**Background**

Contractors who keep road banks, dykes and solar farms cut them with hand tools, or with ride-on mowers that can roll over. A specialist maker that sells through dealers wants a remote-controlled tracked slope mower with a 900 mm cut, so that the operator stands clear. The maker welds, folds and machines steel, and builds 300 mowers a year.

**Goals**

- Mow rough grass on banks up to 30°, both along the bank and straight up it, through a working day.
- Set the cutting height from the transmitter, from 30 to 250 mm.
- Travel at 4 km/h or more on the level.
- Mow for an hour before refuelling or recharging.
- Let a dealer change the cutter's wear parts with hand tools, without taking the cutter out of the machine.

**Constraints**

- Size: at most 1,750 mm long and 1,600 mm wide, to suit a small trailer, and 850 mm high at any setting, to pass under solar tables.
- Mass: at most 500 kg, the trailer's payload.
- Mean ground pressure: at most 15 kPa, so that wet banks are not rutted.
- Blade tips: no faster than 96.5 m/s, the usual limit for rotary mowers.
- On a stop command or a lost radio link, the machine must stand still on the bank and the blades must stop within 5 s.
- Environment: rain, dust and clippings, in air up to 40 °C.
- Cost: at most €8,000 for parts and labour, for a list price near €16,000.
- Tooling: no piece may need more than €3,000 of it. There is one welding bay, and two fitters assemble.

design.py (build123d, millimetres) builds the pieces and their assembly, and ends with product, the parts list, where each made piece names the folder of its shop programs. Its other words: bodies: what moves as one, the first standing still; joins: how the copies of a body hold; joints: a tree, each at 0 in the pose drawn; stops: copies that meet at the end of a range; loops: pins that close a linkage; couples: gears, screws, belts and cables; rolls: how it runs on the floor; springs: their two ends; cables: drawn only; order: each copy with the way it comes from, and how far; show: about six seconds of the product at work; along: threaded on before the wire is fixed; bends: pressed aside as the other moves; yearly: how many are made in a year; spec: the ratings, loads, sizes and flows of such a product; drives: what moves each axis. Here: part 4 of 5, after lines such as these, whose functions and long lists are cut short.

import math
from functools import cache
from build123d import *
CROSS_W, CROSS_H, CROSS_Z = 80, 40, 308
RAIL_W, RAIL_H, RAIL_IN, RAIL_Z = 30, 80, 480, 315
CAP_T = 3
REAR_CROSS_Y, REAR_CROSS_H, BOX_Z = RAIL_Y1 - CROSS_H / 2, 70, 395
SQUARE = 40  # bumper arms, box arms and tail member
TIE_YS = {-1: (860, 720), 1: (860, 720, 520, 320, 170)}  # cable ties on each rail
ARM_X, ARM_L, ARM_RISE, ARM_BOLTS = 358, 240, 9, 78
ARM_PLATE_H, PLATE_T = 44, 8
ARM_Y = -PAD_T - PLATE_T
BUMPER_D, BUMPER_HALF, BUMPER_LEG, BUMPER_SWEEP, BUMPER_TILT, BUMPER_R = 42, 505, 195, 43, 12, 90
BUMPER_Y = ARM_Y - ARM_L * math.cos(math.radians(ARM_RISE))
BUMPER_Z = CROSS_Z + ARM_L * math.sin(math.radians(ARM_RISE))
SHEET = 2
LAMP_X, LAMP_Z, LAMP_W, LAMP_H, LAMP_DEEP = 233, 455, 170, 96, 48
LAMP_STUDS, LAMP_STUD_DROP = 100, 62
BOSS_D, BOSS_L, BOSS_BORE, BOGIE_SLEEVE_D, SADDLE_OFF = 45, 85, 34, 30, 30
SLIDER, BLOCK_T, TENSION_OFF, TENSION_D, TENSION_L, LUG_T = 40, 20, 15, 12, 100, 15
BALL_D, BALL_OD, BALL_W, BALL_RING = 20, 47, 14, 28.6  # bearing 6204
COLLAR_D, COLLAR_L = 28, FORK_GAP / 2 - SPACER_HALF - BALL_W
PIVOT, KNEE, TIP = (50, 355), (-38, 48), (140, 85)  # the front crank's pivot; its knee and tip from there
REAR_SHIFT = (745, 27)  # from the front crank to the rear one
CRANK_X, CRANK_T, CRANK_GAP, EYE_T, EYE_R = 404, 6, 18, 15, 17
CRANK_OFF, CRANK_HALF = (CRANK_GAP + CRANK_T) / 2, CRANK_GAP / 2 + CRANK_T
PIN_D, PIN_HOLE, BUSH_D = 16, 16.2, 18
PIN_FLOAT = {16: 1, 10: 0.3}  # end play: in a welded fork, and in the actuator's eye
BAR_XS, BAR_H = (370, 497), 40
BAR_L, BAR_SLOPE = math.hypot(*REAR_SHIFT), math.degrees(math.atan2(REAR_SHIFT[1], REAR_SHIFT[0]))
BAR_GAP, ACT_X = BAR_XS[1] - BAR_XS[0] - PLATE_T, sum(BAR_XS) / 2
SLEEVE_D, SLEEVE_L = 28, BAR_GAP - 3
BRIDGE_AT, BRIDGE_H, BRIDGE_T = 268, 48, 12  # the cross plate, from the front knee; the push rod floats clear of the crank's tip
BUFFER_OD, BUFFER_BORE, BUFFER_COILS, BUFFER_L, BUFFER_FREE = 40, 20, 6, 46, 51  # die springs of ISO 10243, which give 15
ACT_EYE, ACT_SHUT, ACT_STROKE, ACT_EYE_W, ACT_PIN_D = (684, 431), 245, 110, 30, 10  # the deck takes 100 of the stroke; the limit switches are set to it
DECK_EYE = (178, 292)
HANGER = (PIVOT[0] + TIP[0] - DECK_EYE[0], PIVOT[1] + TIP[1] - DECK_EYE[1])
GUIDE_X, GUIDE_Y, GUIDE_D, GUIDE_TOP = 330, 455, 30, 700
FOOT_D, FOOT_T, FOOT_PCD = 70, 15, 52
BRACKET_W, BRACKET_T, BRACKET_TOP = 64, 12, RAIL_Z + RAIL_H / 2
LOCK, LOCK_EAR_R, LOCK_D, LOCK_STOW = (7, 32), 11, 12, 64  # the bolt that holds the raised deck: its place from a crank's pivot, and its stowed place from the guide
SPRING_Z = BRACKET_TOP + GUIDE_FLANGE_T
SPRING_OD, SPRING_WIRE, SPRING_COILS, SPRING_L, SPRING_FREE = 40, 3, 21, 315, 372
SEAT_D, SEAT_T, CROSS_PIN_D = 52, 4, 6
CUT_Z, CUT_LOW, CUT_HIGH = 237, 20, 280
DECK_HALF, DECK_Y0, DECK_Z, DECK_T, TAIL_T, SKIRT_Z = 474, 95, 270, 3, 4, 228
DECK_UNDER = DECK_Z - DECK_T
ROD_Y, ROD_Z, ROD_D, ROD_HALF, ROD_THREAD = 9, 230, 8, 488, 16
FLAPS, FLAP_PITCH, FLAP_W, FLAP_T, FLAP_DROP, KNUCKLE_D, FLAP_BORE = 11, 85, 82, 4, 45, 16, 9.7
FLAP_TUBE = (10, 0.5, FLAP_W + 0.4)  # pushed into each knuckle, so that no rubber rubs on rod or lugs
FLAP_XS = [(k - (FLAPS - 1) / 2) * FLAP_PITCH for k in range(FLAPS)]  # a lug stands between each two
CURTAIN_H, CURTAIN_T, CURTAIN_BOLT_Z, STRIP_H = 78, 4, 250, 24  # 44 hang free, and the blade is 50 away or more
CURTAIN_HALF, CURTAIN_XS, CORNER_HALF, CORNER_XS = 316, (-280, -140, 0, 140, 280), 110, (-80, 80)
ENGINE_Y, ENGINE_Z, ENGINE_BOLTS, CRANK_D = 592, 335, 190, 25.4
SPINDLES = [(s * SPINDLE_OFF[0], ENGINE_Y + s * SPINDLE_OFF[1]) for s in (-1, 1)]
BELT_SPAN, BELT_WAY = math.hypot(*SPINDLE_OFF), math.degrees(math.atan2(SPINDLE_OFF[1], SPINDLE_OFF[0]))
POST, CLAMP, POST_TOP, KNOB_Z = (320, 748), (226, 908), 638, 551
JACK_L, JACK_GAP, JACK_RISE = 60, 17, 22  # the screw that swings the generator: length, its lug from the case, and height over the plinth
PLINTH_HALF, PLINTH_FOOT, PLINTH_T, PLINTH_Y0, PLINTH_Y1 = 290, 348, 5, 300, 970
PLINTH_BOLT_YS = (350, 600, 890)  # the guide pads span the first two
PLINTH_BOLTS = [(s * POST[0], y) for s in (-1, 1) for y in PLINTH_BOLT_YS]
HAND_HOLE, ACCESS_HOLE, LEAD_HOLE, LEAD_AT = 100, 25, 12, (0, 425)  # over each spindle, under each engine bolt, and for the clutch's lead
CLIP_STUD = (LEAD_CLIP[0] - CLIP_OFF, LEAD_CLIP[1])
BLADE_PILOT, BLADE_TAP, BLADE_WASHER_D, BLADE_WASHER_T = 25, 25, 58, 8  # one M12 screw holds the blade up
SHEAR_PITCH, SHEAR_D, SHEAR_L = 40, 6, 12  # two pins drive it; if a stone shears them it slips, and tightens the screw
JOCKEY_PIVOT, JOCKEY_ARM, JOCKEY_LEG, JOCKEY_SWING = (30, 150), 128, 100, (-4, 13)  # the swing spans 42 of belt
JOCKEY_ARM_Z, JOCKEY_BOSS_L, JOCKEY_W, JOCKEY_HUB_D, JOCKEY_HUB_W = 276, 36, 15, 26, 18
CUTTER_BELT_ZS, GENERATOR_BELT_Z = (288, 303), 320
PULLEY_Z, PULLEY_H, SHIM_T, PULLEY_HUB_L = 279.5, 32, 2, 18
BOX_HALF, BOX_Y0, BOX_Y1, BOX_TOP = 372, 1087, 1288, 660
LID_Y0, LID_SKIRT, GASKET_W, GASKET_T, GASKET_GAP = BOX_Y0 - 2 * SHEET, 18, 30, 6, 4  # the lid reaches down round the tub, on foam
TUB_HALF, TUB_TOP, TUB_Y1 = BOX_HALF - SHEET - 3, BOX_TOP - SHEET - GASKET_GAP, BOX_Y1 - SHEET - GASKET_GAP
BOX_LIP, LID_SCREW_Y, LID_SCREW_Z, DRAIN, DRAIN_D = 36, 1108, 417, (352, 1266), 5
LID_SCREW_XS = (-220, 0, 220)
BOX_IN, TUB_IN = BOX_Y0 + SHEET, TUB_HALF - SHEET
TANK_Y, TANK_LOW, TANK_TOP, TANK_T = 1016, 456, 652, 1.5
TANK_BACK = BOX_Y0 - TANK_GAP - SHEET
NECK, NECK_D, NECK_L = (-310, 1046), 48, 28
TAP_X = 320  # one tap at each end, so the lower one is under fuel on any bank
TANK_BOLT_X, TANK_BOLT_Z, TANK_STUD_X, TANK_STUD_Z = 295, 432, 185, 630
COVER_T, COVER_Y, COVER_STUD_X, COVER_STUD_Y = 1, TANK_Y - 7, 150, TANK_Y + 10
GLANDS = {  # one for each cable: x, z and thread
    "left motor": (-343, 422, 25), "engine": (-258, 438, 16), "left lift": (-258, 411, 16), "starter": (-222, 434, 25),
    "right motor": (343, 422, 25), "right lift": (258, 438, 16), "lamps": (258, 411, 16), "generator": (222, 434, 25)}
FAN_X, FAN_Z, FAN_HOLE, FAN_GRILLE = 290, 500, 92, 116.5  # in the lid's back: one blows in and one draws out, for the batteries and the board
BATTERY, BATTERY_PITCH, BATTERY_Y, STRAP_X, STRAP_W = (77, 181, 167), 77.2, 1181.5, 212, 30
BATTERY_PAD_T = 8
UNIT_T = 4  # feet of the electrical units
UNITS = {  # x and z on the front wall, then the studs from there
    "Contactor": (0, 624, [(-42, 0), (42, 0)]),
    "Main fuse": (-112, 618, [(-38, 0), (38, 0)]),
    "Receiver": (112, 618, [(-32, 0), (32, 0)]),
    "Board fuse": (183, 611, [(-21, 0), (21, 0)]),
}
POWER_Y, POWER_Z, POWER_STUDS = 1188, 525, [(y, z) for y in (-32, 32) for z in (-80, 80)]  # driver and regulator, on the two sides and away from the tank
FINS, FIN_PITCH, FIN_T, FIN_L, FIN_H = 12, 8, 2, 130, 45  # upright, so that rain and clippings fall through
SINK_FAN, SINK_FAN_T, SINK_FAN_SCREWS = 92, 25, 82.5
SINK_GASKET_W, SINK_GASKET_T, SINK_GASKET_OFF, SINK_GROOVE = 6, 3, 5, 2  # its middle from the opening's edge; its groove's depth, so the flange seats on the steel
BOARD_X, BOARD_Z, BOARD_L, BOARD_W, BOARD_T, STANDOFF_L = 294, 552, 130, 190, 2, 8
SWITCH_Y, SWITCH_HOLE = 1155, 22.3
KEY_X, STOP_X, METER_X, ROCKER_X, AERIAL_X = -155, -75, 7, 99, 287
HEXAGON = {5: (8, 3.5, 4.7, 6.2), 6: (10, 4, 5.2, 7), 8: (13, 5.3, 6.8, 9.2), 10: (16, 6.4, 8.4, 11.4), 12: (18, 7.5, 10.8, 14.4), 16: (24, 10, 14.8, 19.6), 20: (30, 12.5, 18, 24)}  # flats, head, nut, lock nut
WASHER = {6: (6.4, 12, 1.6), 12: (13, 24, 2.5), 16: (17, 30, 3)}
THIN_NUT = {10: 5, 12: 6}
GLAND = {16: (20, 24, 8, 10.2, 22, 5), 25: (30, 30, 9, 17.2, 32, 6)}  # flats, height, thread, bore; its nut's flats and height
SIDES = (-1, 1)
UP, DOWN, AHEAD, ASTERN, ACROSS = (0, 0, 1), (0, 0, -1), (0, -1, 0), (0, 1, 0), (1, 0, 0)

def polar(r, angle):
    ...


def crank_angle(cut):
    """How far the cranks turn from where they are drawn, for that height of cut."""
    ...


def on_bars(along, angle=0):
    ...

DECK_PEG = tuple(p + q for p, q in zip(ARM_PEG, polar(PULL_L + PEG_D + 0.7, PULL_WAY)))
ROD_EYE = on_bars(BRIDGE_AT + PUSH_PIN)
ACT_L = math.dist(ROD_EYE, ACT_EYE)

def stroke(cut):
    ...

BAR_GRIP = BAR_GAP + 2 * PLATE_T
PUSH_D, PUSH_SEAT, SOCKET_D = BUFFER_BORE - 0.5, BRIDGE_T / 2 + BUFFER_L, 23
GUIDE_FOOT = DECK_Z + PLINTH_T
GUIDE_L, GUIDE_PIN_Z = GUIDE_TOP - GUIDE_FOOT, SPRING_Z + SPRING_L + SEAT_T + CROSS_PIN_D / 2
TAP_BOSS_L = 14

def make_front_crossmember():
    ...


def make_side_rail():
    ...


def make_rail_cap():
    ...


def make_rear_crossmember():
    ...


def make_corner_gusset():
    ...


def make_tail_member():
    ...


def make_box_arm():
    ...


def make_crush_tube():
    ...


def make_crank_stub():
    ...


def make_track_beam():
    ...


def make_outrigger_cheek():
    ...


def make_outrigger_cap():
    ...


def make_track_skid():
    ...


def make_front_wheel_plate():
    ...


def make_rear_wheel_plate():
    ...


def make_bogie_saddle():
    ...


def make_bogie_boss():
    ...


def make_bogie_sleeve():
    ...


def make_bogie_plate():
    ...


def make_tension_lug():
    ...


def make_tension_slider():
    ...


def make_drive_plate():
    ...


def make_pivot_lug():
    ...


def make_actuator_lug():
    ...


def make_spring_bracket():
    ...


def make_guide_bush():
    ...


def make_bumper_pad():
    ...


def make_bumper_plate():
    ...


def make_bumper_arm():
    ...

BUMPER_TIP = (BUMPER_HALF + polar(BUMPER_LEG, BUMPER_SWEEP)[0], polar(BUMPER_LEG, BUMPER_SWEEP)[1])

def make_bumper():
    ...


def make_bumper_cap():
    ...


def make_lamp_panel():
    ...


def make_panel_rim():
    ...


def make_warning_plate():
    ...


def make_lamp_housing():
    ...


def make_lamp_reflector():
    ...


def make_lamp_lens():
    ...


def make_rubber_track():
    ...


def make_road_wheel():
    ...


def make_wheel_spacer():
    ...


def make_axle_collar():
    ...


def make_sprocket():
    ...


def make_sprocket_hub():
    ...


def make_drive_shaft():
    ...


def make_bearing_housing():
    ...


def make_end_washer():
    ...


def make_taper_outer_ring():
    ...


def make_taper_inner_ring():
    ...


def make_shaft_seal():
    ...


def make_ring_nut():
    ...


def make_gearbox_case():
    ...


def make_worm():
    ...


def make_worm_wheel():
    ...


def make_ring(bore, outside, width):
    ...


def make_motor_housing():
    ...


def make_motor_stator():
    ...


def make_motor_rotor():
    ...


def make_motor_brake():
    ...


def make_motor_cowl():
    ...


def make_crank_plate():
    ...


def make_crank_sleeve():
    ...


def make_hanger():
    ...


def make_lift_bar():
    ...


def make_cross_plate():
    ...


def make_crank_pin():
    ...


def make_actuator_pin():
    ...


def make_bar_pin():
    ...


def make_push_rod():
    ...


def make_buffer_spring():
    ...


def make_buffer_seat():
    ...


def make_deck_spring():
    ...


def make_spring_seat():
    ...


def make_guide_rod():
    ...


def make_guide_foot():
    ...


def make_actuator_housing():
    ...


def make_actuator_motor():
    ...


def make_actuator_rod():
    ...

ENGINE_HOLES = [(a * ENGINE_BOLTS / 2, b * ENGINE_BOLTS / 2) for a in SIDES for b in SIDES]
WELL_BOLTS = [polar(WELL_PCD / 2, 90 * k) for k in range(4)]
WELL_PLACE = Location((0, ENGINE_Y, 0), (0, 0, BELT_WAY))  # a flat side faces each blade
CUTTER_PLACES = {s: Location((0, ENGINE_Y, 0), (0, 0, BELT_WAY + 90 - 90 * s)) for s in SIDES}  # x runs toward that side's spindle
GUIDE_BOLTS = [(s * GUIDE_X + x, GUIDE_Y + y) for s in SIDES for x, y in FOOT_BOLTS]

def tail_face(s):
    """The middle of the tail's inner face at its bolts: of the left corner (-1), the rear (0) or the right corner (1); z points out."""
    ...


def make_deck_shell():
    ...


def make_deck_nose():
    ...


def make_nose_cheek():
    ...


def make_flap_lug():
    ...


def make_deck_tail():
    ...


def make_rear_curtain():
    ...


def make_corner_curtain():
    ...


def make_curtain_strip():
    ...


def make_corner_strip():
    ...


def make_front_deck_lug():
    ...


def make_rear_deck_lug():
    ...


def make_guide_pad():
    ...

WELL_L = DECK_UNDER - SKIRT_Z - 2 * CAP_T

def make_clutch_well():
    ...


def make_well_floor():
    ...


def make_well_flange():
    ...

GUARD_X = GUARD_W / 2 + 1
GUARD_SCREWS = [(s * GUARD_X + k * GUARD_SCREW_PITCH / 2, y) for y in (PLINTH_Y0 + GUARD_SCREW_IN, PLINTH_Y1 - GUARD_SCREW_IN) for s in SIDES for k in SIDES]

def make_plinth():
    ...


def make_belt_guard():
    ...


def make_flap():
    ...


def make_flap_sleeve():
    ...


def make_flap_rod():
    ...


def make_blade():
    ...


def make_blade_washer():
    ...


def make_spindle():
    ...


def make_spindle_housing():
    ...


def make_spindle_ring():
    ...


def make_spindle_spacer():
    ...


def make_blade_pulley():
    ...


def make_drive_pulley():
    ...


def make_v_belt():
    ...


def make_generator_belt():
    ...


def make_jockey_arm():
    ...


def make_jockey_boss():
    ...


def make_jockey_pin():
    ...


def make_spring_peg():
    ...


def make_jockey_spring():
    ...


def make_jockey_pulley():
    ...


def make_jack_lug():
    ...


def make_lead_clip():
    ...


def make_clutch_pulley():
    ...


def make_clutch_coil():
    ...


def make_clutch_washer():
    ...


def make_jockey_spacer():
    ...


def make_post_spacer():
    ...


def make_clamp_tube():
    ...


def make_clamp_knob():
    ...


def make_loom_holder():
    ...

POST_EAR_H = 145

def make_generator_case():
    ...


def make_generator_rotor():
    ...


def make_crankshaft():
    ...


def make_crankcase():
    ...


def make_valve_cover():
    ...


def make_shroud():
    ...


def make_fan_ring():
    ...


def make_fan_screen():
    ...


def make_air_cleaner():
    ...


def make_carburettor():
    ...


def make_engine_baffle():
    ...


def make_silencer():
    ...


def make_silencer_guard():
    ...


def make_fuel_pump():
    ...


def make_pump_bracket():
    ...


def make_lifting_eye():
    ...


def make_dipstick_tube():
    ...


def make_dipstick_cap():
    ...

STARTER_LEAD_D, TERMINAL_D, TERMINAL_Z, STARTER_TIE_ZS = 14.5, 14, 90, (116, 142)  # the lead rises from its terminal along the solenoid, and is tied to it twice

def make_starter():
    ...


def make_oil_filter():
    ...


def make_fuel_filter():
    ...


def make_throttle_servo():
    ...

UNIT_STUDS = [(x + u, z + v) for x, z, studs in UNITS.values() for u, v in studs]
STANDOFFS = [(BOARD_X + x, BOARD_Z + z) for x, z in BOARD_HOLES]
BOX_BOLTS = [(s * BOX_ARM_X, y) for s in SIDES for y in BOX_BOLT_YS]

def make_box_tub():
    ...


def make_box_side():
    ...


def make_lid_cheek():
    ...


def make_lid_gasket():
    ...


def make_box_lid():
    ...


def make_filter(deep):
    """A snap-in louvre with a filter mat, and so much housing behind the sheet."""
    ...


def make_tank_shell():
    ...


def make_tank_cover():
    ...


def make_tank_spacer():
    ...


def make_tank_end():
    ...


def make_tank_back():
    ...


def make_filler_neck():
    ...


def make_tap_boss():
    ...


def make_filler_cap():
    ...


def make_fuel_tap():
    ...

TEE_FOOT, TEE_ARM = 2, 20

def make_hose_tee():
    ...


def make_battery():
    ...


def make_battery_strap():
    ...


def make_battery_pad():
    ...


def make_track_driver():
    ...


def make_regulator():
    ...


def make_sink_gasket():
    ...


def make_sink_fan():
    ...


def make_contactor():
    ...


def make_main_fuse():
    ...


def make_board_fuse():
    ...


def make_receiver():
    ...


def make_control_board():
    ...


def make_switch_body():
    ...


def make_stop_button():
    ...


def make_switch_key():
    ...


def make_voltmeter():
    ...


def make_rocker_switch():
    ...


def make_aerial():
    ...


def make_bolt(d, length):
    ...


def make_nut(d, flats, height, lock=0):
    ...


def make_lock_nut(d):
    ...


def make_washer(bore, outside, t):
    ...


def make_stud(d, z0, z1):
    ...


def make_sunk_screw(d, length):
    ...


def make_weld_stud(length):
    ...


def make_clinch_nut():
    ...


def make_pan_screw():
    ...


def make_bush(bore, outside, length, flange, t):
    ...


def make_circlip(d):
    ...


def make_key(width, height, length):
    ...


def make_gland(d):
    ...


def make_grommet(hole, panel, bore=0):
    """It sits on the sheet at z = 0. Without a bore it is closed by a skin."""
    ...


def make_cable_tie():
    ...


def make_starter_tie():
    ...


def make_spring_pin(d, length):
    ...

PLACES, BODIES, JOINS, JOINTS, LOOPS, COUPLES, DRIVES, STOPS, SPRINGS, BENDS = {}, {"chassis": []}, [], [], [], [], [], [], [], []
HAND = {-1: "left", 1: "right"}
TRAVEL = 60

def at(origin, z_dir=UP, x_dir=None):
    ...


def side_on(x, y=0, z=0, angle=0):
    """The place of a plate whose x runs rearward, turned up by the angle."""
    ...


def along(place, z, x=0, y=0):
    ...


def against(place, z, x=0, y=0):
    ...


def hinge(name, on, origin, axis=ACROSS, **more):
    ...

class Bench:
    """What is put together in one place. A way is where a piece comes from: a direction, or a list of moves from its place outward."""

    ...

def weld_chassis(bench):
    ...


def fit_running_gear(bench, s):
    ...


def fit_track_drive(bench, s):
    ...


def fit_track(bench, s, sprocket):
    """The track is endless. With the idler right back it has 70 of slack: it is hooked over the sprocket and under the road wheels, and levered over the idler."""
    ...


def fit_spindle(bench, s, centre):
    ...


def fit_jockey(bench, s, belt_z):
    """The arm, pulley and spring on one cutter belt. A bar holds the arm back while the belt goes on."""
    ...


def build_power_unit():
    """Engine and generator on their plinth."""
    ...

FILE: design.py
def build_deck():
    bench = Bench("deck", "deck")
    shell = bench.fit("Deck shell", at((0, 0, 0)))
    nose = bench.fit("Deck nose", at((0, 0, 0)), AHEAD, [shell])
    bench.fit("Deck tail", at((0, 0, 0)), ASTERN, [shell])
    for x in FLAP_XS[1:]:
        bench.fit("Flap lug", side_on(x - FLAP_PITCH / 2, ROD_Y, ROD_Z), AHEAD, [nose])
    for s in SIDES:
        bench.fit("Nose cheek", side_on(s * (DECK_HALF + DECK_T / 2), ROD_Y, ROD_Z), (s, 0, 0), [shell, nose])
        bench.fit("Guide pad", at((s * GUIDE_X, GUIDE_Y, DECK_UNDER - PLATE_T / 2), (0, 0, s), (s, 0, 0)), DOWN, [shell])
        bench.fit("Jockey pin", along(CUTTER_PLACES[s], DECK_UNDER, *JOCKEY_PIVOT), DOWN, [shell])
        bench.fit("Spring peg", along(CUTTER_PLACES[s], DECK_Z, *DECK_PEG), UP, [shell])
        for name, eye in zip(("Front deck lug", "Rear deck lug"), DECK_EYES):
            for k in SIDES:
                bench.fit(name, side_on(s * CRANK_X + k * CRANK_OFF, *eye), UP, [shell])
    clip = at((*CLIP_STUD, DECK_Z))
    bench.fit("Clinch stud", along(clip, -DECK_T), DOWN, [shell], "press")
    bench.fit("Lead clip", clip)
    bench.fit("Lock nut M5", along(clip, 1.6))
    for p in WELL_BOLTS:
        bench.fit("Clinch nut", along(WELL_PLACE, DECK_Z, *p), UP, [shell], "press")
    for x, y in ENGINE_HOLES:
        bench.fit("Access plug", at((x, ENGINE_Y + y, DECK_UNDER), DOWN), DOWN, [shell], "snap")
    pulleys = [fit_spindle(bench, s, centre) for s, centre in zip(SIDES, SPINDLES)]
    jockeys = [fit_jockey(bench, s, z) for s, z in zip(SIDES, CUTTER_BELT_ZS)]
    engine, clutch = build_power_unit()
    bench.take(engine, UP, 120)
    for s, z, pulley, jockey in zip(SIDES, CUTTER_BELT_ZS, pulleys, jockeys):
        belt = bench.fit("V-belt", along(CUTTER_PLACES[s], z), "wound")  # looped under the clutch, over its pulley at the hand hole, and round the jockey
        COUPLES.extend({"follows": f"{HAND[s]} {name}", "drive": "crankshaft", "between": [wheel, clutch], "belt": belt} for name, wheel in (("blade", pulley), ("jockey", jockey)))
        BENDS.append([belt, jockey])
    cup = Bench("clutch cup", "deck")  # it comes off to change a belt
    flange = cup.fit("Well flange", along(WELL_PLACE, DECK_UNDER - CAP_T / 2))
    well = cup.fit("Clutch well", along(WELL_PLACE, SKIRT_Z + CAP_T + WELL_L / 2) * Rot(0, 90, 0), DOWN, [flange])
    cup.fit("Well floor", along(WELL_PLACE, SKIRT_Z + CAP_T / 2), DOWN, [well])
    bench.take(cup, DOWN)
    for p in WELL_BOLTS:
        bench.bolt(6, 10, against(WELL_PLACE, DECK_UNDER - CAP_T, *p))
    for p in PLINTH_BOLTS:
        padded = p[1] in PLINTH_BOLT_YS[:2]
        bench.bolt(10, 30 if padded else 25, at((*p, DECK_UNDER - PLATE_T * padded), DOWN))
        bench.fit("Lock nut M10", at((*p, DECK_Z + PLINTH_T)))
    post = at((*POST, 0))
    bench.fit("Post spacer", along(post, DECK_Z + PLINTH_T), ACROSS)
    bench.fit("Post rod", along(post, POST_TOP), travel=400)
    bench.fit("Lock nut M12", against(post, DECK_UNDER))
    bench.fit("Lock nut M12", along(post, ENGINE_Z + POST_EAR_H), travel=170)
    bench.fit("Loom holder", along(post, POST_TOP - 38))
    for y, k in ((PLINTH_Y0, 1), (PLINTH_Y1, -1)):
        for s in SIDES:  # the front halves pass beside the silencer
            bench.fit("Belt guard", at((s * GUARD_X, y, ENGINE_Z), UP, (k, 0, 0)), [(0, -20, 0), (s * 500, 0, 0)] if k > 0 else ASTERN)
    for x, y in GUARD_SCREWS:  # a spanner turns the two under the carburettor
        bench.bolt(5, 8, at((x, y, ENGINE_Z + SHEET)), [(0, 0, 48), (0, -25, 0), (math.copysign(500, x), 0, 0)] if y < ENGINE_Y and abs(x) < GUARD_X else None)
    for s in SIDES:
        guide, place = Bench(f"{HAND[s]} guide", "deck"), at((s * GUIDE_X, GUIDE_Y, GUIDE_FOOT))
        guide.fit("Guide rod", place, UP, [guide.fit("Guide foot", along(place, FOOT_T / 2))])
        bench.take(guide, UP)
    for p in GUIDE_BOLTS:
        bench.bolt(8, 30, at((*p, DECK_UNDER - PLATE_T), DOWN))
    for s, centre in zip(SIDES, SPINDLES):
        blade, body = at((*centre, CUT_Z), UP, (*polar(1, BELT_WAY), 0)), f"{HAND[s]} blade"
        bench.fit("Blade", blade, DOWN, body=body)
        bench.fit("Blade washer", against(blade, 0), body=body)
        bench.fit("Blade screw", against(blade, -BLADE_WASHER_T), body=body)
    for k, x in enumerate(FLAP_XS, 1):
        flap = Bench(f"flap {k}", f"flap {k}")
        rubber = flap.fit("Flap", at((x, ROD_Y, ROD_Z)))
        flap.fit("Flap sleeve", at((x - FLAP_TUBE[2] / 2, ROD_Y, ROD_Z), ACROSS), None, [rubber], "press", travel=100)
        bench.take(flap, AHEAD)
        hinge(flap.body, "deck", (x, ROD_Y, ROD_Z), slack=True)
    bench.fit("Flap rod", at((0, ROD_Y, ROD_Z)), ACROSS, travel=1000)
    for s in SIDES:  # these lock nuts are only run up to the cheeks
        bench.fit("Lock nut M8", at((s * (DECK_HALF + DECK_T), ROD_Y, ROD_Z), (s, 0, 0)))
    for s in (0, *SIDES):
        tail, (rubber, steel, xs) = tail_face(s), ("Corner curtain", "Corner strip", CORNER_XS) if s else ("Rear curtain", "Curtain strip", CURTAIN_XS)
        for x in xs:
            bench.bolt(6, 20, against(tail, 0, x))
        bench.fit(rubber, along(tail, TAIL_T + CURTAIN_T / 2))
        bench.fit(steel, along(tail, TAIL_T + CURTAIN_T + CAP_T / 2))
        for x in xs:
            bench.fit("Lock nut M6", along(tail, TAIL_T + CURTAIN_T + CAP_T, x))
    JOINTS.insert(0, {"name": "deck", "type": "slide", "on": "chassis", "moves": "deck", "at": (0, GUIDE_Y, DECK_Z), "axis": UP, "range": [CUT_LOW - CUT_Z, CUT_HIGH - CUT_Z]})
    return bench


def fit_pin(bench, s, name, d, x, point, grip, body):
    """A headed pin from outboard, and its circlip."""
    place = at((s * (x + grip / 2), *point), (-s, 0, 0))
    bench.fit(name, place, [(s * (grip + 5), 0, 0), (0, 0, 250)], body=body)
    bench.fit(f"Circlip {d}", along(place, grip + PIN_FLOAT[d] + 0.05), [(-s * 6, 0, 0), (0, 0, 250)], body=body)


def fit_lift(bench, s):
    out, bars, cylinder, ram = (s, 0, 0), *[f"{HAND[s]} {name}" for name in ("bars", "actuator", "lift")]
    cranks, knees = [f"{HAND[s]} {end} crank" for end in ("front", "rear")], []
    for crank, pivot, eye in zip(cranks, PIVOTS, DECK_EYES):
        knee, tip = ((pivot[0] + p[0], pivot[1] + p[1]) for p in (KNEE, TIP))
        link, arm = Bench(crank + " hanger", crank + " hanger"), Bench(crank, crank)
        hanger = link.fit("Hanger", side_on(s * CRANK_X, *eye, math.degrees(math.atan2(HANGER[1], HANGER[0]))))
        for p in (eye, tip):
            link.fit("Pivot bush", at((s * (CRANK_X + EYE_T / 2), *p), out), out, [hanger], "press")
        bench.take(link, UP)
        tube = arm.fit("Crank sleeve", at((s * (ACT_X - SLEEVE_L / 2), *knee), out))
        for k in SIDES:
            arm.fit("Crank plate", side_on(s * CRANK_X + k * CRANK_OFF, *pivot), (k, 0, 0), [tube], travel=100)
        for k in SIDES:
            arm.fit("Pivot bush", at((s * ACT_X + k * SLEEVE_L / 2, *knee), (k, 0, 0)), None, [tube], "press")
        bench.take(arm, UP, 120)
        for p, body in ((eye, "deck"), (pivot, crank), (tip, crank)):
            fit_pin(bench, s, "Crank pin", PIN_D, CRANK_X, p, 2 * CRANK_HALF, body)
        hinge(crank, "chassis", (s * CRANK_X, *pivot), range=[crank_angle(CUT_LOW), crank_angle(CUT_HIGH)])
        hinge(link.body, crank, (s * CRANK_X, *tip))
        LOOPS.append({"between": [link.body, "deck"], "at": (s * CRANK_X, *eye), "axis": ACROSS})
        knees.append(knee)
    frame, bridge = Bench(bars, bars), at((s * ACT_X, *on_bars(BRIDGE_AT)), (0, *polar(1, BAR_SLOPE)))
    cross = frame.fit("Cross plate", bridge)
    for x, k in zip(BAR_XS, (-s, s)):
        frame.fit("Lift bar", side_on(s * x, *knees[0], BAR_SLOPE), (k, 0, 0), [cross])
        frame.bolt(8, 20, at((s * x + k * PLATE_T / 2, *on_bars(BRIDGE_AT)), (k, 0, 0)))
    frame.fit("Buffer spring", along(bridge, BRIDGE_T / 2))
    frame.fit("Push rod", bridge, travel=130)
    frame.fit("Buffer spring", against(bridge, -BRIDGE_T / 2), travel=70)
    frame.fit("Buffer seat", against(bridge, -PUSH_SEAT - SEAT_T / 2))
    frame.fit("Lock nut M12", against(bridge, -PUSH_SEAT - SEAT_T))
    y, z = ((a - b) / ACT_L for a, b in zip(ROD_EYE, ACT_EYE))
    rear, front = (at((s * ACT_X, *p), (0, y, z), (0, z, -y)) for p in (ACT_EYE, ROD_EYE))
    housing, motor, rod = frame.unit([("Actuator housing", rear, cylinder), ("Actuator motor", rear, cylinder), ("Actuator rod", front, ram)], (0, -y, -z))
    fit_pin(frame, s, "Actuator pin", ACT_PIN_D, ACT_X, ROD_EYE, ACT_EYE_W, bars)
    bench.take(frame, UP, 120)
    fit_pin(bench, s, "Actuator pin", ACT_PIN_D, ACT_X, ACT_EYE, ACT_EYE_W, cylinder)
    for knee in knees:
        pin = at((s * (ACT_X + BAR_GRIP / 2), *knee), (-s, 0, 0))
        bench.fit("Washer M12", along(pin, BAR_GRIP), UP, body=bars, travel=250)
        bench.fit("Lock nut M12", along(pin, BAR_GRIP + WASHER[12][2]), UP, body=bars, travel=250)
        bench.fit("Bar pin", pin, out, body=bars, travel=160)
    hinge(bars, cranks[0], (s * ACT_X, *knees[0]))
    hinge(cylinder, "chassis", (s * ACT_X, *ACT_EYE))
    JOINTS.append({"name": ram, "type": "slide", "on": cylinder, "moves": ram, "at": (s * ACT_X, *ROD_EYE), "axis": (0, y, z), "range": [stroke(CUT_LOW), stroke(CUT_HIGH)]})
    LOOPS.extend({"between": [body, bars], "at": (s * ACT_X, *p), "axis": ACROSS} for body, p in ((cranks[1], knees[1]), (ram, ROD_EYE)))
    DRIVES.append({"joint": ram, "by": [housing, rod], "rated": 3000, "peak": 3500, "speed": 6, "brake": True})  # its brake is a self-locking screw
    bench.bolt(LOCK_D, 35, at((s * (GUIDE_X + LOCK_STOW), GUIDE_Y, BRACKET_TOP)))  # the lock bolt, stowed
    guide = at((s * GUIDE_X, GUIDE_Y, 0))
    spring = bench.fit("Deck spring", along(guide, SPRING_Z), travel=370)
    bench.fit("Spring seat", along(guide, SPRING_Z + SPRING_L + SEAT_T / 2), body="deck")
    bench.fit("Spring pin", at((s * GUIDE_X, GUIDE_Y, GUIDE_PIN_Z), out), None, [f"Guide rod-{(s + 3) // 2}"], "press", "deck")
    SPRINGS.append({"copy": spring, "from": ["chassis", (s * GUIDE_X, GUIDE_Y, SPRING_Z)], "to": ["deck", (s * GUIDE_X, GUIDE_Y, SPRING_Z + SPRING_L)]})


def on_wall(x, z, y=BOX_IN):
    return at((x, y, z), ASTERN, (-1, 0, 0))


def on_side(s, y, z, x=TUB_IN):
    return at((s * x, POWER_Y + y, POWER_Z + z), (-s, 0, 0))


def build_tank():
    bench = Bench("tank")
    shell = bench.fit("Tank shell", at((0, 0, 0)))
    ends = [bench.fit("Tank end", side_on(s * (BOX_HALF - 2 - TANK_T / 2)), (s, 0, 0), [shell]) for s in SIDES]
    back = bench.fit("Tank back", at((0, TANK_BACK + SHEET / 2, 0), AHEAD), ASTERN, [shell, *ends])
    bench.fit("Filler neck", at((*NECK, TANK_TOP)), UP, [shell])
    eyes = [at((s * COVER_STUD_X, COVER_STUD_Y, TANK_LOW), DOWN) for s in SIDES]
    for s, eye in zip(SIDES, eyes):
        bench.fit("Tap boss", at((s * TAP_X, NECK[1], TANK_LOW), DOWN), DOWN, [shell])
        bench.fit("Weld stud", eye, None, [shell])
        bench.fit("Tank stud", on_wall(s * TANK_STUD_X, TANK_STUD_Z, TANK_BACK + SHEET), None, [back])
    bench.fit("Tank cover", at((0, 0, 0)), AHEAD, travel=80)
    bench.fit("Hose tee", at((-COVER_STUD_X, COVER_STUD_Y, TANK_LOW - COVER_T)), DOWN)
    bench.fit("Washer M6", along(eyes[1], COVER_T))
    for s, eye, under in zip(SIDES, eyes, (TEE_FOOT, WASHER[6][2])):
        bench.fit("Lock nut M6", along(eye, COVER_T + under))
        bench.fit("Fuel tap", at((s * TAP_X, NECK[1], TANK_LOW - TAP_BOSS_L), DOWN, (0, -s, 0)))
        bench.fit("Tank spacer", on_wall(s * TANK_STUD_X, TANK_STUD_Z, TANK_BACK + SHEET))
    return bench


def build_lid():
    bench = Bench("lid")
    lid = bench.fit("Box lid", at((0, 0, 0)))
    for s in SIDES:
        bench.fit("Lid cheek", side_on(s * (BOX_HALF - SHEET / 2)), (s, 0, 0), [lid])
    bench.fit("Lid gasket", at((0, 0, 0)), DOWN, [lid], "glue", travel=280)
    for x, names in ((KEY_X, ("Key switch", "Switch key")), (STOP_X, ("Stop switch", "Stop button"))):
        bench.unit([(name, at((x, SWITCH_Y, BOX_TOP)), "chassis") for name in names], UP)
        bench.fit("Switch nut", at((x, SWITCH_Y, BOX_TOP - SHEET), DOWN))
    for x, name in ((METER_X, "Voltmeter"), (ROCKER_X, "Rocker switch")):
        bench.fit(name, at((x, SWITCH_Y, BOX_TOP)), UP, [lid], "snap")
    for s in SIDES:
        bench.fit("Aerial", at((s * AERIAL_X, SWITCH_Y, BOX_TOP)))
        bench.fit("Thin nut M10", at((s * AERIAL_X, SWITCH_Y, BOX_TOP - SHEET), DOWN))
    for s, name in zip(SIDES, ("Outlet filter", "Filter fan")):
        bench.fit(name, on_wall(s * FAN_X, FAN_Z, BOX_Y1), None, [lid], "snap")
    return bench

def fit_rear_box(bench):
    box, floor, over_lip = Bench("rear box"), BOX_Z + SHEET, [(0, 30, 0), (0, 0, 75), (0, 200, 0)]
    tub = box.fit("Box tub", at((0, 0, 0)))
    for place in [*[at((x, LID_SCREW_Y, TUB_TOP - SHEET), DOWN) for x in LID_SCREW_XS], *[at((x, TUB_Y1 - SHEET, LID_SCREW_Z), AHEAD) for x in LID_SCREW_XS],
                  *[at((s * STRAP_X, BATTERY_Y, BOX_Z), DOWN) for s in SIDES]]:
        box.fit("Clinch nut", place, None, [tub], "press")
    for name, places in (("Clinch stud", UNIT_STUDS), ("Standoff", STANDOFFS)):
        for p in places:
            box.fit(name, on_wall(*p, BOX_Y0), AHEAD, [tub], "press")
    for s in SIDES:
        wall = box.fit("Box side", side_on(s * (TUB_HALF - SHEET / 2)), (s, 0, 0), [tub])
        for p in POWER_STUDS:
            box.fit("Clinch stud", on_side(s, *p, TUB_HALF), (s, 0, 0), [wall], "press")
    box.fit("Battery pad", at((0, TUB_Y1 - SHEET - BATTERY_PAD_T / 2, floor + 8), AHEAD), [(0, -10, 0), (0, 0, 300)], [tub], "glue")
    for x, z, d in GLANDS.values():
        box.fit(f"Gland M{d}", at((x, BOX_Y0, z), AHEAD))
        box.fit(f"Gland nut M{d}", on_wall(x, z), over_lip)
    box.take(build_tank(), AHEAD)
    for s in SIDES:
        box.fit("Tank spacer", on_wall(s * TANK_BOLT_X, TANK_BOLT_Z, TANK_BACK + SHEET), DOWN)
        box.bolt(8, 25, on_wall(s * TANK_BOLT_X, TANK_BOLT_Z), over_lip)
        box.fit("Lock nut M8", at((s * TANK_BOLT_X, TANK_BACK, TANK_BOLT_Z), AHEAD), [(0, -12, 0), (0, 0, -TRAVEL)])
        box.fit("Washer M6", on_wall(s * TANK_STUD_X, TANK_STUD_Z))
        box.fit("Lock nut M6", on_wall(s * TANK_STUD_X, TANK_STUD_Z, BOX_IN + WASHER[6][2]))
    bench.take(box, UP, 320)
    for p in BOX_BOLTS:
        bench.bolt(8, 55, at((*p, floor)))
        bench.fit("Lock nut M8", at((*p, BOX_Z - SQUARE), DOWN))
    for name, (x, z, studs) in UNITS.items():
        bench.fit(name, on_wall(x, z), travel=200)
        for u, v in studs:
            bench.fit("Lock nut M5", on_wall(x + u, z + v, BOX_IN + UNIT_T))
    bench.fit("Control board", on_wall(BOARD_X, BOARD_Z, BOX_Y0 + STANDOFF_L), [(0, 20, 0), (-20, 0, 0), (0, 200, 0)])
    for p in STANDOFFS:
        bench.fit("Screw M3x6", on_wall(*p, BOX_Y0 + STANDOFF_L + BOARD_T))
    for s, name in zip(SIDES, ("Track driver", "Regulator")):
        flange = on_side(s, 0, 0)
        bench.unit([(name, flange, "chassis"), (f"{name} gasket", against(flange, SINK_GROOVE), "chassis"), (f"{name} fan", against(flange, -FIN_H), "chassis")],
                   [(-s * (FIN_H + SINK_FAN_T + 10), 0, 0), (0, 200, 0)])
        for p in POWER_STUDS:
            bench.fit("Lock nut M5", on_side(s, *p, TUB_IN - UNIT_T))
    for k in range(-2, 3):
        bench.fit("Battery", at((k * BATTERY_PITCH, BATTERY_Y, floor)), [(0, 0, BOX_LIP), (0, 200, 0)])
    bench.fit("Battery strap", at((0, BATTERY_Y, floor)), travel=270)
    for s in SIDES:
        bench.bolt(6, 12, at((s * STRAP_X, BATTERY_Y, floor + SHEET)))
    bench.take(build_lid(), UP, 280)
    bench.fit("Filler cap", at((*NECK, TANK_TOP + NECK_L)))
    for x in LID_SCREW_XS:
        bench.bolt(6, 12, at((x, LID_SCREW_Y, BOX_TOP)))
        bench.bolt(6, 12, at((x, BOX_Y1, LID_SCREW_Z), ASTERN))


def fit_lamps(bench):
    for s in SIDES:
        lamp = on_wall(s * LAMP_X, LAMP_Z, 0)
        bench.unit([(name, lamp, "chassis") for name in ("Lamp housing", "Lamp reflector", "Lamp lens")], ASTERN, 80)
        for k in SIDES:
            bench.fit("Washer M6", along(lamp, UNIT_T, k * LAMP_STUDS / 2, -LAMP_STUD_DROP), travel=100)
            bench.fit("Lock nut M6", along(lamp, UNIT_T + WASHER[6][2], k * LAMP_STUDS / 2, -LAMP_STUD_DROP), travel=100)


def fit_bumper(bench):
    bumper = Bench("bumper")
    place = Location((0, BUMPER_Y, BUMPER_Z), (BUMPER_TILT, 0, 0))
    tube = bumper.fit("Bumper", place)
    for s in SIDES:
        arm = bumper.fit("Bumper arm", at((s * ARM_X, ARM_Y, CROSS_Z), (0, *polar(1, 90 - ARM_RISE)), (0, *polar(1, 180 - ARM_RISE))), (0, *polar(1, -ARM_RISE)), [tube])
        bumper.fit("Bumper plate", at((s * ARM_X, ARM_Y + PLATE_T / 2, CROSS_Z), AHEAD), ASTERN, [arm])
        tip = place * at((s * BUMPER_TIP[0], BUMPER_TIP[1], 0), (*polar(1, 90 - s * (90 - BUMPER_SWEEP)), 0), UP)
        bumper.fit("Bumper cap", along(tip, CAP_T / 2), None, [tube])
    bench.take(bumper, AHEAD)
    for s in SIDES:
        for k in SIDES:
            bench.bolt(8, 16, at((s * ARM_X + k * ARM_BOLTS / 2, ARM_Y, CROSS_Z), AHEAD))


PIVOTS, DECK_EYES = ([p, (p[0] + REAR_SHIFT[0], p[1] + REAR_SHIFT[1])] for p in (PIVOT, DECK_EYE))
ENGINE_PARTS = ("Crankcase", "Shroud", "Fan ring", "Fan screen", "Air cleaner", "Carburettor", "Engine baffle", "Silencer", "Silencer guard", "Dipstick tube", "Dipstick cap", "Starter", "Oil filter", "Fuel filter",
                "Throttle servo")
RAILS, BEAMS, WHEELS = {}, {}, {s: [] for s in SIDES}

LINE = Bench("mower")
weld_chassis(LINE)
fit_lamps(LINE)
LINE.take(build_deck(), DOWN, 480)
SPROCKETS = {}
for side in SIDES:
    fit_lift(LINE, side)
    fit_running_gear(LINE, side)
    SPROCKETS[side] = fit_track_drive(LINE, side)
fit_rear_box(LINE)
for z in STARTER_TIE_ZS:
    LINE.fit("Starter tie", at((0, ENGINE_Y, ENGINE_Z + z)), "tied", ["Starter-1"], "tie", "deck")
for side in SIDES:
    for y in TIE_YS[side]:
        LINE.fit("Cable tie", at((side * (RAIL_IN + RAIL_W / 2), y, RAIL_Z), (0, -side, 0), (side, 0, 0)), "tied", [RAILS[side]], "tie")
    fit_track(LINE, side, SPROCKETS[side])
fit_bumper(LINE)


def copies(name, piece):
    return [place * piece for place in PLACES[name]]


if __name__ == "__main__":
    assembly = Compound(children=[
        *copies("Front crossmember", make_front_crossmember()),  # Front crossmember
        *copies("Side rail", make_side_rail()),  # Side rail
        *copies("Rear crossmember", make_rear_crossmember()),  # Rear crossmember
        *copies("Corner gusset", make_corner_gusset()),  # Corner gusset
        *copies("Box arm", make_box_arm()),  # Box arm
        *copies("Tail member", make_tail_member()),  # Tail member
        *copies("Crush tube", make_crush_tube()),  # Crush tube
        *copies("Lamp panel", make_lamp_panel()),  # Lamp panel
        *copies("Panel rim", make_panel_rim()),  # Panel rim
        *copies("Rail cap", make_rail_cap()),  # Rail cap
        *copies("Drive plate", make_drive_plate()),  # Drive plate
        *copies("Crank stub", make_crank_stub()),  # Crank stub
        *copies("Pivot lug", make_pivot_lug()),  # Pivot lug
        *copies("Pivot bush", make_bush(PIN_D, BUSH_D, 17, 24, 1)),  # Pivot bush
        *copies("Actuator lug", make_actuator_lug()),  # Actuator lug
        *copies("Spring bracket", make_spring_bracket()),  # Spring bracket
        *copies("Guide bush", make_guide_bush()),  # Guide bush
        *copies("Bumper pad", make_bumper_pad()),  # Bumper pad
        *copies("Weld stud", make_weld_stud(16)),  # Weld stud
        *copies("Outrigger cheek", make_outrigger_cheek()),  # Outrigger cheek
        *copies("Outrigger cap", make_outrigger_cap()),  # Outrigger cap
        *copies("Track skid", make_track_skid()),  # Track skid
        *copies("Track beam", make_track_beam()),  # Track beam
        *copies("Front wheel plate", make_front_wheel_plate()),  # Front wheel plate
        *copies("Tension lug", make_tension_lug()),  # Tension lug
        *copies("Rear wheel plate", make_rear_wheel_plate()),  # Rear wheel plate
        *copies("Bogie saddle", make_bogie_saddle()),  # Bogie saddle
        *copies("Bogie boss", make_bogie_boss()),  # Bogie boss
        *copies("Bogie bush", make_bush(BOGIE_SLEEVE_D, BOSS_BORE, 26, 42, 2)),  # Bogie bush
        *copies("Bogie sleeve", make_bogie_sleeve()),  # Bogie sleeve
        *copies("Warning plate", make_warning_plate()),  # Warning plate
        *copies("Lamp housing", make_lamp_housing()),  # Lamp housing
        *copies("Lamp reflector", make_lamp_reflector()),  # Lamp reflector
        *copies("Lamp lens", make_lamp_lens()),  # Lamp lens
        *copies("Washer M6", make_washer(*WASHER[6])),  # Washer M6
        *copies("Lock nut M6", make_lock_nut(6)),  # Lock nut M6
        *copies("Deck shell", make_deck_shell()),  # Deck shell
        *copies("Deck nose", make_deck_nose()),  # Deck nose
        *copies("Deck tail", make_deck_tail()),  # Deck tail
        *copies("Clutch well", make_clutch_well()),  # Clutch well
        *copies("Well floor", make_well_floor()),  # Well floor
        *copies("Well flange", make_well_flange()),  # Well flange
        *copies("Flap lug", make_flap_lug()),  # Flap lug
        *copies("Access plug", make_grommet(ACCESS_HOLE, DECK_T)),  # Access plug
        *copies("Nose cheek", make_nose_cheek()),  # Nose cheek
        *copies("Guide pad", make_guide_pad()),  # Guide pad
        *copies("Front deck lug", make_front_deck_lug()),  # Front deck lug
        *copies("Rear deck lug", make_rear_deck_lug()),  # Rear deck lug
        *copies("Spindle housing", make_spindle_housing()),  # Spindle housing
        *copies("Bearing inner ring", make_washer(BALL_D, BALL_RING, BALL_W)),  # Bearing inner ring
        *copies("Bearing outer ring", make_ring(BALL_RING + 0.1, BALL_OD, BALL_W)),  # Bearing outer ring
        *copies("Spindle spacer", make_spindle_spacer()),  # Spindle spacer
        *copies("Spindle", make_spindle()),  # Spindle
        *copies("Spindle ring", make_spindle_ring()),  # Spindle ring
        *copies("Bolt M8x20", make_bolt(8, 20)),  # Bolt M8x20
        *copies("Shim ring", make_washer(BALL_D, COLLAR_D, SHIM_T)),  # Shim ring
        *copies("Spindle nut", make_nut(16, 24, 8)),  # Spindle nut
        *copies("Key 6x6x14", make_key(6, 6, 14)),  # Key 6x6x14
        *copies("Blade pulley", make_blade_pulley()),  # Blade pulley
        *copies("Washer M16", make_washer(*WASHER[16])),  # Washer M16
        *copies("Thin nut M12", make_nut(12, HEXAGON[12][0], THIN_NUT[12])),  # Thin nut M12
        *copies("Blade", make_blade()),  # Blade
        *copies("Blade washer", make_blade_washer()),  # Blade washer
        *copies("Blade screw", make_sunk_screw(12, 30)),  # Blade screw
        *copies("Shear pin", make_spring_pin(SHEAR_D, SHEAR_L)),  # Shear pin
        *copies("Jockey pin", make_jockey_pin()),  # Jockey pin
        *copies("Jockey boss", make_jockey_boss()),  # Jockey boss
        *copies("Jockey arm", make_jockey_arm()),  # Jockey arm
        *copies("Spring peg", make_spring_peg()),  # Spring peg
        *copies("Jockey spacer", make_jockey_spacer()),  # Jockey spacer
        *copies("Jockey hub", make_washer(10.2, JOCKEY_HUB_D, JOCKEY_HUB_W)),  # Jockey hub
        *copies("Jockey pulley", make_jockey_pulley()),  # Jockey pulley
        *copies("Jockey spring", make_jockey_spring()),  # Jockey spring
        *copies("Bolt M10x40", make_bolt(10, 40)),  # Bolt M10x40
        *copies("Lead clip", make_lead_clip()),  # Lead clip
        *copies("Plinth", make_plinth()),  # Plinth
        *copies("Jack lug", make_jack_lug()),  # Jack lug
        *copies("Bolt M10x60", make_bolt(10, JACK_L)),  # Bolt M10x60
        *copies("Spindle plug", make_grommet(HAND_HOLE, PLINTH_T)),  # Spindle plug
        *copies("Lead grommet", make_grommet(LEAD_HOLE, PLINTH_T, 5.2)),  # Lead grommet
        *copies("Crankshaft", make_crankshaft()),  # Crankshaft
        *copies("Crankcase", make_crankcase()),  # Crankcase
        *copies("Shroud", make_shroud()),  # Shroud
        *copies("Fan ring", make_fan_ring()),  # Fan ring
        *copies("Fan screen", make_fan_screen()),  # Fan screen
        *copies("Air cleaner", make_air_cleaner()),  # Air cleaner
        *copies("Carburettor", make_carburettor()),  # Carburettor
        *copies("Engine baffle", make_engine_baffle()),  # Engine baffle
        *copies("Silencer", make_silencer()),  # Silencer
        *copies("Silencer guard", make_silencer_guard()),  # Silencer guard
        *copies("Dipstick tube", make_dipstick_tube()),  # Dipstick tube
        *copies("Dipstick cap", make_dipstick_cap()),  # Dipstick cap
        *copies("Starter", make_starter()),  # Starter
        *copies("Oil filter", make_oil_filter()),  # Oil filter
        *copies("Fuel filter", make_fuel_filter()),  # Fuel filter
        *copies("Throttle servo", make_throttle_servo()),  # Throttle servo
        *copies("Valve cover", make_valve_cover()),  # Valve cover
        *copies("Pump bracket", make_pump_bracket()),  # Pump bracket
        *copies("Fuel pump", make_fuel_pump()),  # Fuel pump
        *copies("Lifting eye", make_lifting_eye()),  # Lifting eye
        *copies("Bolt M10x25", make_bolt(10, 25)),  # Bolt M10x25
        *copies("Generator case", make_generator_case()),  # Generator case
        *copies("Generator rotor", make_generator_rotor()),  # Generator rotor
        *copies("Key 6.35x70", make_key(6.35, 6.35, 70)),  # Key 6.35x70
        *copies("Drive pulley", make_drive_pulley()),  # Drive pulley
        *copies("Key 6.35x16", make_key(6.35, 6.35, 16)),  # Key 6.35x16
        *copies("End washer", make_end_washer()),  # End washer
        *copies("Bolt M12x25", make_bolt(12, 25)),  # Bolt M12x25
        *copies("Clutch pulley", make_clutch_pulley()),  # Clutch pulley
        *copies("Clutch coil", make_clutch_coil()),  # Clutch coil
        *copies("Clutch washer", make_clutch_washer()),  # Clutch washer
        *copies("Bolt M12x35", make_bolt(12, 35)),  # Bolt M12x35
        *copies("V-belt", make_v_belt()),  # V-belt
        *copies("Generator belt", make_generator_belt()),  # Generator belt
        *copies("Clamp rod", make_stud(10, -270, 0)),  # Clamp rod
        *copies("Lock nut M10", make_lock_nut(10)),  # Lock nut M10
        *copies("Clamp tube", make_clamp_tube()),  # Clamp tube
        *copies("Clamp knob", make_clamp_knob()),  # Clamp knob
        *copies("Post spacer", make_post_spacer()),  # Post spacer
        *copies("Post rod", make_stud(12, -390, 0)),  # Post rod
        *copies("Lock nut M12", make_lock_nut(12)),  # Lock nut M12
        *copies("Loom holder", make_loom_holder()),  # Loom holder
        *copies("Belt guard", make_belt_guard()),  # Belt guard
        *copies("Bolt M5x8", make_bolt(5, 8)),  # Bolt M5x8
        *copies("Bolt M6x12", make_bolt(6, 12)),  # Bolt M6x12
        *copies("Guide rod", make_guide_rod()),  # Guide rod
        *copies("Guide foot", make_guide_foot()),  # Guide foot
        *copies("Bolt M8x30", make_bolt(8, 30)),  # Bolt M8x30
        *copies("Flap", make_flap()),  # Flap
        *copies("Flap sleeve", make_flap_sleeve()),  # Flap sleeve
        *copies("Flap rod", make_flap_rod()),  # Flap rod
        *copies("Lock nut M8", make_lock_nut(8)),  # Lock nut M8
        *copies("Rear curtain", make_rear_curtain()),  # Rear curtain
        *copies("Curtain strip", make_curtain_strip()),  # Curtain strip
        *copies("Corner curtain", make_corner_curtain()),  # Corner curtain
        *copies("Corner strip", make_corner_strip()),  # Corner strip
        *copies("Bolt M6x20", make_bolt(6, 20)),  # Bolt M6x20
        *copies("Hanger", make_hanger()),  # Hanger
        *copies("Crank sleeve", make_crank_sleeve()),  # Crank sleeve
        *copies("Crank plate", make_crank_plate()),  # Crank plate
        *copies("Crank pin", make_crank_pin()),  # Crank pin
        *copies("Circlip 16", make_circlip(16)),  # Circlip 16
        *copies("Cross plate", make_cross_plate()),  # Cross plate
        *copies("Lift bar", make_lift_bar()),  # Lift bar
        *copies("Buffer spring", make_buffer_spring()),  # Buffer spring
        *copies("Push rod", make_push_rod()),  # Push rod
        *copies("Buffer seat", make_buffer_seat()),  # Buffer seat
        *copies("Actuator housing", make_actuator_housing()),  # Actuator housing
        *copies("Actuator motor", make_actuator_motor()),  # Actuator motor
        *copies("Actuator rod", make_actuator_rod()),  # Actuator rod
        *copies("Actuator pin", make_actuator_pin()),  # Actuator pin
        *copies("Circlip 10", make_circlip(10)),  # Circlip 10
        *copies("Bar pin", make_bar_pin()),  # Bar pin
        *copies("Washer M12", make_washer(*WASHER[12])),  # Washer M12
        *copies("Deck spring", make_deck_spring()),  # Deck spring
        *copies("Spring seat", make_spring_seat()),  # Spring seat
        *copies("Spring pin", make_spring_pin(CROSS_PIN_D, 45)),  # Spring pin
        *copies("Road wheel", make_road_wheel()),  # Road wheel
        *copies("Wheel spacer", make_wheel_spacer()),  # Wheel spacer
        *copies("Axle collar", make_axle_collar()),  # Axle collar
        *copies("Tension slider", make_tension_slider()),  # Tension slider
        *copies("Axle bolt M20x170", make_bolt(20, 170)),  # Axle bolt M20x170
        *copies("Lock nut M20", make_lock_nut(20)),  # Lock nut M20
        *copies("Bolt M12x100", make_bolt(TENSION_D, TENSION_L)),  # Bolt M12x100
        *copies("Axle bolt M20x140", make_bolt(20, 140)),  # Axle bolt M20x140
        *copies("Bogie plate", make_bogie_plate()),  # Bogie plate
        *copies("Gearbox case", make_gearbox_case()),  # Gearbox case
        *copies("Worm", make_worm()),  # Worm
        *copies("Worm wheel", make_worm_wheel()),  # Worm wheel
        *copies("Worm bearing", make_ring(25, 52, 15)),  # Worm bearing
        *copies("Worm wheel bearing", make_ring(45, 75, 16)),  # Worm wheel bearing
        *copies("Bearing housing", make_bearing_housing()),  # Bearing housing
        *copies("Taper outer ring", make_taper_outer_ring()),  # Taper outer ring
        *copies("Taper inner ring", make_taper_inner_ring()),  # Taper inner ring
        *copies("Drive shaft", make_drive_shaft()),  # Drive shaft
        *copies("Ring nut", make_ring_nut()),  # Ring nut
        *copies("Shaft seal", make_shaft_seal()),  # Shaft seal
        *copies("Key 8x7x50", make_key(8, 7, 50)),  # Key 8x7x50
        *copies("Key 8x7x32", make_key(8, 7, 32)),  # Key 8x7x32
        *copies("Bolt M8x35", make_bolt(8, 35)),  # Bolt M8x35
        *copies("Sprocket hub", make_sprocket_hub()),  # Sprocket hub
        *copies("Sprocket", make_sprocket()),  # Sprocket
        *copies("Bolt M10x30", make_bolt(10, 30)),  # Bolt M10x30
        *copies("Motor stator", make_motor_stator()),  # Motor stator
        *copies("Motor rotor", make_motor_rotor()),  # Motor rotor
        *copies("Motor housing", make_motor_housing()),  # Motor housing
        *copies("Motor brake", make_motor_brake()),  # Motor brake
        *copies("Motor cowl", make_motor_cowl()),  # Motor cowl
        *copies("Motor bearing", make_ring(BALL_D, BALL_OD, BALL_W)),  # Motor bearing
        *copies("Box tub", make_box_tub()),  # Box tub
        *copies("Clinch nut", make_clinch_nut()),  # Clinch nut
        *copies("Clinch stud", make_stud(5, 0, 16)),  # Clinch stud
        *copies("Standoff", make_washer(3, 4.2, STANDOFF_L)),  # Standoff
        *copies("Box side", make_box_side()),  # Box side
        *copies("Gland M16", make_gland(16)),  # Gland M16
        *copies("Gland nut M16", make_nut(16, *GLAND[16][4:])),  # Gland nut M16
        *copies("Gland M25", make_gland(25)),  # Gland M25
        *copies("Gland nut M25", make_nut(25, *GLAND[25][4:])),  # Gland nut M25
        *copies("Tank shell", make_tank_shell()),  # Tank shell
        *copies("Tank end", make_tank_end()),  # Tank end
        *copies("Tank back", make_tank_back()),  # Tank back
        *copies("Filler neck", make_filler_neck()),  # Filler neck
        *copies("Tap boss", make_tap_boss()),  # Tap boss
        *copies("Fuel tap", make_fuel_tap()),  # Fuel tap
        *copies("Hose tee", make_hose_tee()),  # Hose tee
        *copies("Tank cover", make_tank_cover()),  # Tank cover
        *copies("Tank spacer", make_tank_spacer()),  # Tank spacer
        *copies("Tank stud", make_weld_stud(25)),  # Tank stud
        *copies("Bolt M8x25", make_bolt(8, 25)),  # Bolt M8x25
        *copies("Filler cap", make_filler_cap()),  # Filler cap
        *copies("Bolt M8x16", make_bolt(8, 16)),  # Bolt M8x16
        *copies("Bolt M8x55", make_bolt(8, 55)),  # Bolt M8x55
        *copies("Battery", make_battery()),  # Battery
        *copies("Battery strap", make_battery_strap()),  # Battery strap
        *copies("Bolt M6x10", make_bolt(6, 10)),  # Bolt M6x10
        *copies("Battery pad", make_battery_pad()),  # Battery pad
        *copies("Track driver", make_track_driver()),  # Track driver
        *copies("Track driver gasket", make_sink_gasket()),  # Track driver gasket
        *copies("Track driver fan", make_sink_fan()),  # Track driver fan
        *copies("Lock nut M5", make_lock_nut(5)),  # Lock nut M5
        *copies("Regulator", make_regulator()),  # Regulator
        *copies("Regulator gasket", make_sink_gasket()),  # Regulator gasket
        *copies("Regulator fan", make_sink_fan()),  # Regulator fan
        *copies("Contactor", make_contactor()),  # Contactor
        *copies("Main fuse", make_main_fuse()),  # Main fuse
        *copies("Receiver", make_receiver()),  # Receiver
        *copies("Board fuse", make_board_fuse()),  # Board fuse
        *copies("Control board", make_control_board()),  # Control board
        *copies("Screw M3x6", make_pan_screw()),  # Screw M3x6
        *copies("Box lid", make_box_lid()),  # Box lid
        *copies("Lid cheek", make_lid_cheek()),  # Lid cheek
        *copies("Lid gasket", make_lid_gasket()),  # Lid gasket
        *copies("Filter fan", make_filter(50)),  # Filter fan
        *copies("Outlet filter", make_filter(50)),  # Outlet filter
        *copies("Cable tie", make_cable_tie()),  # Cable tie
        *copies("Starter tie", make_starter_tie()),  # Starter tie
        *copies("Key switch", make_switch_body()),  # Key switch
        *copies("Switch key", make_switch_key()),  # Switch key
        *copies("Switch nut", make_washer(22, 28, 3.5)),  # Switch nut
        *copies("Stop switch", make_switch_body()),  # Stop switch
        *copies("Stop button", make_stop_button()),  # Stop button
        *copies("Voltmeter", make_voltmeter()),  # Voltmeter
        *copies("Rocker switch", make_rocker_switch()),  # Rocker switch
        *copies("Aerial", make_aerial()),  # Aerial
        *copies("Thin nut M10", make_nut(10, HEXAGON[10][0], THIN_NUT[10])),  # Thin nut M10
        *copies("Rubber track", make_rubber_track()),  # Rubber track
        *copies("Bumper", make_bumper()),  # Bumper
        *copies("Bumper arm", make_bumper_arm()),  # Bumper arm
        *copies("Bumper plate", make_bumper_plate()),  # Bumper plate
        *copies("Bumper cap", make_bumper_cap()),  # Bumper cap
    ])


# ================================================================ parts list
def made(material, finish, *names):
    return {name: {"folder": name.lower().replace(" ", "_"), "material": material, "finish": finish} for name in names}


def bought(name, material, finish, grams, *threads, **more):
    return {"bought": name, "material": material, "finish": finish, "grams": grams, **({"threads": list(threads)} if threads else {}), **more}


def unit(name, parts):
    return {part: bought(name, *data) for part, data in parts.items()}


def thread(male, d, pitch, start, end):
    """From point to point, or from height to height on the piece's axis."""
    return {"male": male, "d": d, "pitch": pitch, **{word: p if isinstance(p, tuple) else (0, 0, p) for word, p in (("from", start), ("to", end))}}


STEEL, BLACK, ZINC, CAST, PLASTIC, RED = "mild steel S235", "gloss black paint", "zinc steel", "aluminium", "black plastic", "#c8201c paint"
PIECES = {
    **made(STEEL, BLACK, "Front crossmember", "Side rail", "Rail cap", "Rear crossmember", "Corner gusset", "Box arm", "Tail member", "Crush tube", "Crank stub", "Drive plate", "Pivot lug", "Actuator lug", "Spring bracket", "Bumper pad",
           "Lamp panel", "Panel rim", "Outrigger cheek", "Outrigger cap", "Track beam", "Front wheel plate", "Rear wheel plate", "Tension lug", "Bogie saddle", "Bogie boss", "Bogie plate",
           "Bumper", "Bumper cap", "Bumper arm", "Bumper plate", "Deck shell", "Deck nose", "Deck tail", "Nose cheek", "Flap lug", "Clutch well", "Well floor", "Well flange", "Guide pad", "Front deck lug", "Rear deck lug", "Plinth", "Belt guard",
           "Track skid", "Jack lug", "Corner strip", "Lid cheek", "Tank cover", "Jockey pin", "Jockey arm", "Jockey boss", "Spring peg",
           "Curtain strip", "Hanger", "Lift bar", "Cross plate", "Box tub", "Box side", "Box lid", "Battery strap", "Tank shell", "Tank end", "Tank back", "Filler neck", "Tap boss"),
    **made(STEEL, ZINC, "Crank plate", "Crank sleeve", "Tension slider", "Wheel spacer", "Axle collar", "End washer", "Clutch washer", "Spindle ring", "Spindle spacer", "Buffer seat", "Spring seat",
           "Post spacer", "Clamp tube", "Jockey spacer", "Tank spacer", "Guide foot"),
    **made("structural steel S355", ZINC, "Guide rod"),
    **made("acetal (POM)", PLASTIC, "Guide bush"),
    **made("stainless steel 304", "stainless steel", "Flap sleeve"),
    "Flap rod": {"folder": "flap_rod", "material": STEEL, "finish": ZINC, "threads": [thread(True, ROD_D, 1.25, (s * ROD_HALF, 0, 0), (s * (ROD_HALF - ROD_THREAD), 0, 0)) for s in SIDES]},
    **made("steel C45", ZINC, "Crank pin", "Bar pin", "Actuator pin", "Push rod", "Blade washer", "Bogie sleeve", "Drive shaft", "Bearing housing", "Sprocket hub", "Spindle", "Spindle housing", "Blade pulley", "Drive pulley"),
    **made("wear steel 450 HB", BLACK, "Sprocket", "Blade"),
    **made("ductile iron", BLACK, "Road wheel"),
    **made("spring steel", RED, "Deck spring"),
    **made("spring steel", "oiled spring steel", "Jockey spring"),
    **made("aluminium 5052-H32", RED, "Warning plate"),
    **made("rubber", "black rubber", "Rear curtain", "Corner curtain", "Flap", "Battery pad"),
    **made("FR4", "green", "Control board"),
    **{name: {"bought": f"{standard} {name.split()[-1]}"} for name in PLACES for start, standard in (("Bolt M", "ISO4017"), ("Lock nut M", "ISO7040"), ("Thin nut M", "ISO4035"), ("Washer M", "ISO7089"), ("Screw M", "ISO7045"))
       if name.startswith(start)},
    **{name: {"bought": standard} for name, standard in (("Clamp rod", "ROD M10x270"), ("Post rod", "ROD M12x390"), ("Clinch nut", "CLINCH M6"), ("Clinch stud", "STUD M5x16"), ("Standoff", "STANDOFF M3x8"),
                                                          ("Blade screw", "ISO10642 M12x30"))},
    **{f"Axle bolt M20x{n}": bought(f"hexagon bolt ISO 4014 M20 x {n}, 8.8", "steel", ZINC, grams, thread(True, 20, 2.5, 52 - n, -n)) for n, grams in ((140, 410), (170, 485))},
    **{f"Key {size}": bought(f"parallel key DIN6885 A {size.replace('x', ' x ')}, steel C45", "steel C45", "bright steel", grams) for size, grams in (("8x7x50", 21), ("8x7x32", 13), ("6x6x14", 4))},
    **{f"Key 6.35x{n}": bought(f"parallel key 1/4 inch square x {n}, round ends", "steel C45", "bright steel", grams) for n, grams in ((70, 22), (16, 5))},
    **{name: bought(f"flanged plain bush {size}, plastic", "filled pa6 with solid lubricant", "dark grey plastic", grams) for name, size, grams in (
        ("Pivot bush", "16 x 18 x 17, flange 24", 1.6), ("Bogie bush", "30 x 34 x 26, flange 42", 9))},  # sold oversize, and drawn as pressed in
    "Buffer spring": bought(f"die spring ISO 10243, red, {BUFFER_OD} x {BUFFER_FREE}, for a rod of {BUFFER_BORE}, 350 N/mm", "spring steel", RED, 230),
    "Lead clip": bought("P-clip for cable 5, rubber-lined, with an eye for M5", "steel", ZINC, 6),
    "Lid gasket": bought(f"self-adhesive closed-cell foam sealing strip {GASKET_W} x {GASKET_T}, EPDM, 2.1 m", "foam EPDM", "black rubber", 50),
    "Hose tee": bought("hose tee for fuel hose 6, with a fixing eye", "brass", "brass", 30),
    "Spindle plug": bought(f"rubber grommet for a {HAND_HOLE} mm hole, closed, 5 mm panel", "rubber", "black rubber", 32, flexible=True),
    "Access plug": bought("rubber grommet for a 25 mm hole, closed, 3 mm panel", "rubber", "black rubber", 3, flexible=True),
    "Lead grommet": bought("rubber grommet for a 12 mm hole, 12 x 5, 5 mm panel", "rubber", "black rubber", 1.3, flexible=True),
